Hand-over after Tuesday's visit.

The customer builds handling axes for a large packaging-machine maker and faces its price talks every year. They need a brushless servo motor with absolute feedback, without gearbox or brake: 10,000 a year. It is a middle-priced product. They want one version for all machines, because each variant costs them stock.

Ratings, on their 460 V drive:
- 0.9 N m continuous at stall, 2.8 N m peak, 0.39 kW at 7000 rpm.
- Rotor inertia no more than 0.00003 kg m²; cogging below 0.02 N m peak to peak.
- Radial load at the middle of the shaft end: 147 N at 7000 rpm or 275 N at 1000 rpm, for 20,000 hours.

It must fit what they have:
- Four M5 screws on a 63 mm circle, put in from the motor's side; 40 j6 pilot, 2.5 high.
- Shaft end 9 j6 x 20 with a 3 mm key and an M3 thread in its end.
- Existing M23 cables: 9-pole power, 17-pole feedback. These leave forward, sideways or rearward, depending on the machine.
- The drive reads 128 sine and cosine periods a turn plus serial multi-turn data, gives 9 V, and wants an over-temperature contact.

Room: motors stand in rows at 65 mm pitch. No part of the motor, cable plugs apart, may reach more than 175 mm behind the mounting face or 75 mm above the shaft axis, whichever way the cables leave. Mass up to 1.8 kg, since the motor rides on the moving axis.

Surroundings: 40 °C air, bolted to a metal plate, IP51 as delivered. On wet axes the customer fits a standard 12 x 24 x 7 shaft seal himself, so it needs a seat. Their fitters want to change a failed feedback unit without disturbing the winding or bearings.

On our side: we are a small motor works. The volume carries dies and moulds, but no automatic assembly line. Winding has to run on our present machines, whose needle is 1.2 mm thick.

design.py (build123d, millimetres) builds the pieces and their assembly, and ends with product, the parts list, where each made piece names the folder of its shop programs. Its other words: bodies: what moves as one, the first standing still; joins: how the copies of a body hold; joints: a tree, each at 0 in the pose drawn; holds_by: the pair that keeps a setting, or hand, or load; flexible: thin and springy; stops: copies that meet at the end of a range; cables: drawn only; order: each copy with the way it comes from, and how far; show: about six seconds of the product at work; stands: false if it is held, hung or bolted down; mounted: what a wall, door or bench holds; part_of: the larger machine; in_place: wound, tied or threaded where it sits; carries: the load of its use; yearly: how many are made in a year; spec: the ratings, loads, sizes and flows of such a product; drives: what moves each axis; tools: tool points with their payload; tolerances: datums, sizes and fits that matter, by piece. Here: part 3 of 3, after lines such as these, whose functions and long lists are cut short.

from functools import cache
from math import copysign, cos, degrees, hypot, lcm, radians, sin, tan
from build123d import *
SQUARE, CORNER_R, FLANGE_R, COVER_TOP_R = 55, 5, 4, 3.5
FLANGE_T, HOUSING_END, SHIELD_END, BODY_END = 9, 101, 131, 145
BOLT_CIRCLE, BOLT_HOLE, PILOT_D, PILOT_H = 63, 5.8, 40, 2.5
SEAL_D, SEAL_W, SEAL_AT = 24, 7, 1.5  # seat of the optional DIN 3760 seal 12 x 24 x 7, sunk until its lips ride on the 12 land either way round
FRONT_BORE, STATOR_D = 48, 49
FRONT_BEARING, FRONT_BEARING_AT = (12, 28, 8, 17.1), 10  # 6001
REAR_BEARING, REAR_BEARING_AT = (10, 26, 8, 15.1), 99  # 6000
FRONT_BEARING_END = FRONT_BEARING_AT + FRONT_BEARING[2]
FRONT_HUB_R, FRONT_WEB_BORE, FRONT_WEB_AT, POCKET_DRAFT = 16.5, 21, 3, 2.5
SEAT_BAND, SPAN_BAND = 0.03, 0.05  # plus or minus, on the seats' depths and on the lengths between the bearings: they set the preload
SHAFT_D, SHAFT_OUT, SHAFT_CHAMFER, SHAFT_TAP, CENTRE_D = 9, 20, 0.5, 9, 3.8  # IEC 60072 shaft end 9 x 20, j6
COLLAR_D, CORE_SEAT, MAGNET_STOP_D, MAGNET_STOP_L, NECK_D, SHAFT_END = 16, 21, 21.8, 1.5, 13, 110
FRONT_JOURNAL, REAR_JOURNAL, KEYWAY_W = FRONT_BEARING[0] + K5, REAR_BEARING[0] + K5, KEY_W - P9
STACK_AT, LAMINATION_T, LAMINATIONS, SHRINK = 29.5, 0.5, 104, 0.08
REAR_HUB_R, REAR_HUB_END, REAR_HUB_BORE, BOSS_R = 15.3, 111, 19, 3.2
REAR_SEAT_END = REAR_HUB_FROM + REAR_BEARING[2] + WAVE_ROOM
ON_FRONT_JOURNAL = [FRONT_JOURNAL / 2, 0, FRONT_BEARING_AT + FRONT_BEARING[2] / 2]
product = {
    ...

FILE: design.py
    "show": [
        {"move": {"power swivel": -100, "feedback swivel": 94}, "seconds": 1},
        {"move": {"shaft": 90}, "seconds": 0.5}, {"move": {"shaft": -90}, "seconds": 0.7},
        {"move": {"shaft": 1440}, "seconds": 2.8},
        {"move": {"power swivel": 0, "feedback swivel": 0}, "seconds": 1},
    ],
    "carries": [{"on": ["Shaft-1"], "newtons": 275}],
    "tolerances": {
        "Shaft": {"datums": [ON_FRONT_JOURNAL, [(FRONT_JOURNAL + COLLAR_D) / 4, 0, FRONT_BEARING_END]], "features": [
            {"at": [SHAFT_D / 2, 0, -SHAFT_OUT / 2], "size": [-0.002, 0.007], "position": 0.03, "ra": 0.8},  # shaft end, 9 j6
            {"at": ON_FRONT_JOURNAL, "size": [-0.004, 0.004]},  # 12 k5
            {"at": [REAR_JOURNAL / 2, 0, REAR_BEARING_AT + REAR_BEARING[2] / 2], "size": [-0.004, 0.002]},  # 10 k5
            {"at": [(REAR_JOURNAL + NECK_D) / 4, 0, REAR_BEARING_AT], "place": SPAN_BAND}]},  # rear bearing's shoulder
        "Front shield": {"features": [
            {"at": [PILOT_D / 2, 0, -PILOT_H / 2], "size": [-0.005, 0.011], "position": 0.05, "ra": 1.6},  # pilot, 40 j6
            {"at": [SEAL_D / 2, 0, SEAL_AT + SEAL_W / 2], "size": "H8", "ra": 1.6},  # seat of the DIN 3760 seal
            {"at": [(FRONT_WEB_BORE + FRONT_BEARING[1]) / 4, 0, FRONT_BEARING_AT], "place": SEAT_BAND}]},  # floor of the bearing's seat
        "Housing": {"features": [{"at": [0, (FRONT_BORE + SQUARE) / 4, 0], "place": SPAN_BAND}]},  # front end, from the rear end
        "Rear shield": {"features": [{"at": [(REAR_HUB_BORE + REAR_BEARING[1]) / 4, 0, REAR_SEAT_END], "place": SEAT_BAND}]},  # the wave spring's shoulder
        "Lamination": {"features": [{"at": [0, (STATOR_D + SHRINK) / 2, LAMINATION_T / 2], "size": [-0.05, 0.03]}]},  # tight in the housing's H7 bore at all sizes
    },
    "stands": False, "mounted": ["Front shield-1"], "part_of": "machine axis",
    "spec": {
        "size": [None, SHAFT_OUT + BODY_END, 94], "grams": 1600, "volts": 460, "watts": 390, "ip": 51,
        "mates": [["Front shield-1", "PCD 63"]],
        "loads": [{"on": "Shaft-1", "newtons": 275, "way": [0, 0, -1], "at": [0, -SHAFT_OUT / 2, SQUARE / 2]}, {"joint": "shaft", "newton_metres": 2.8}],
    },
}
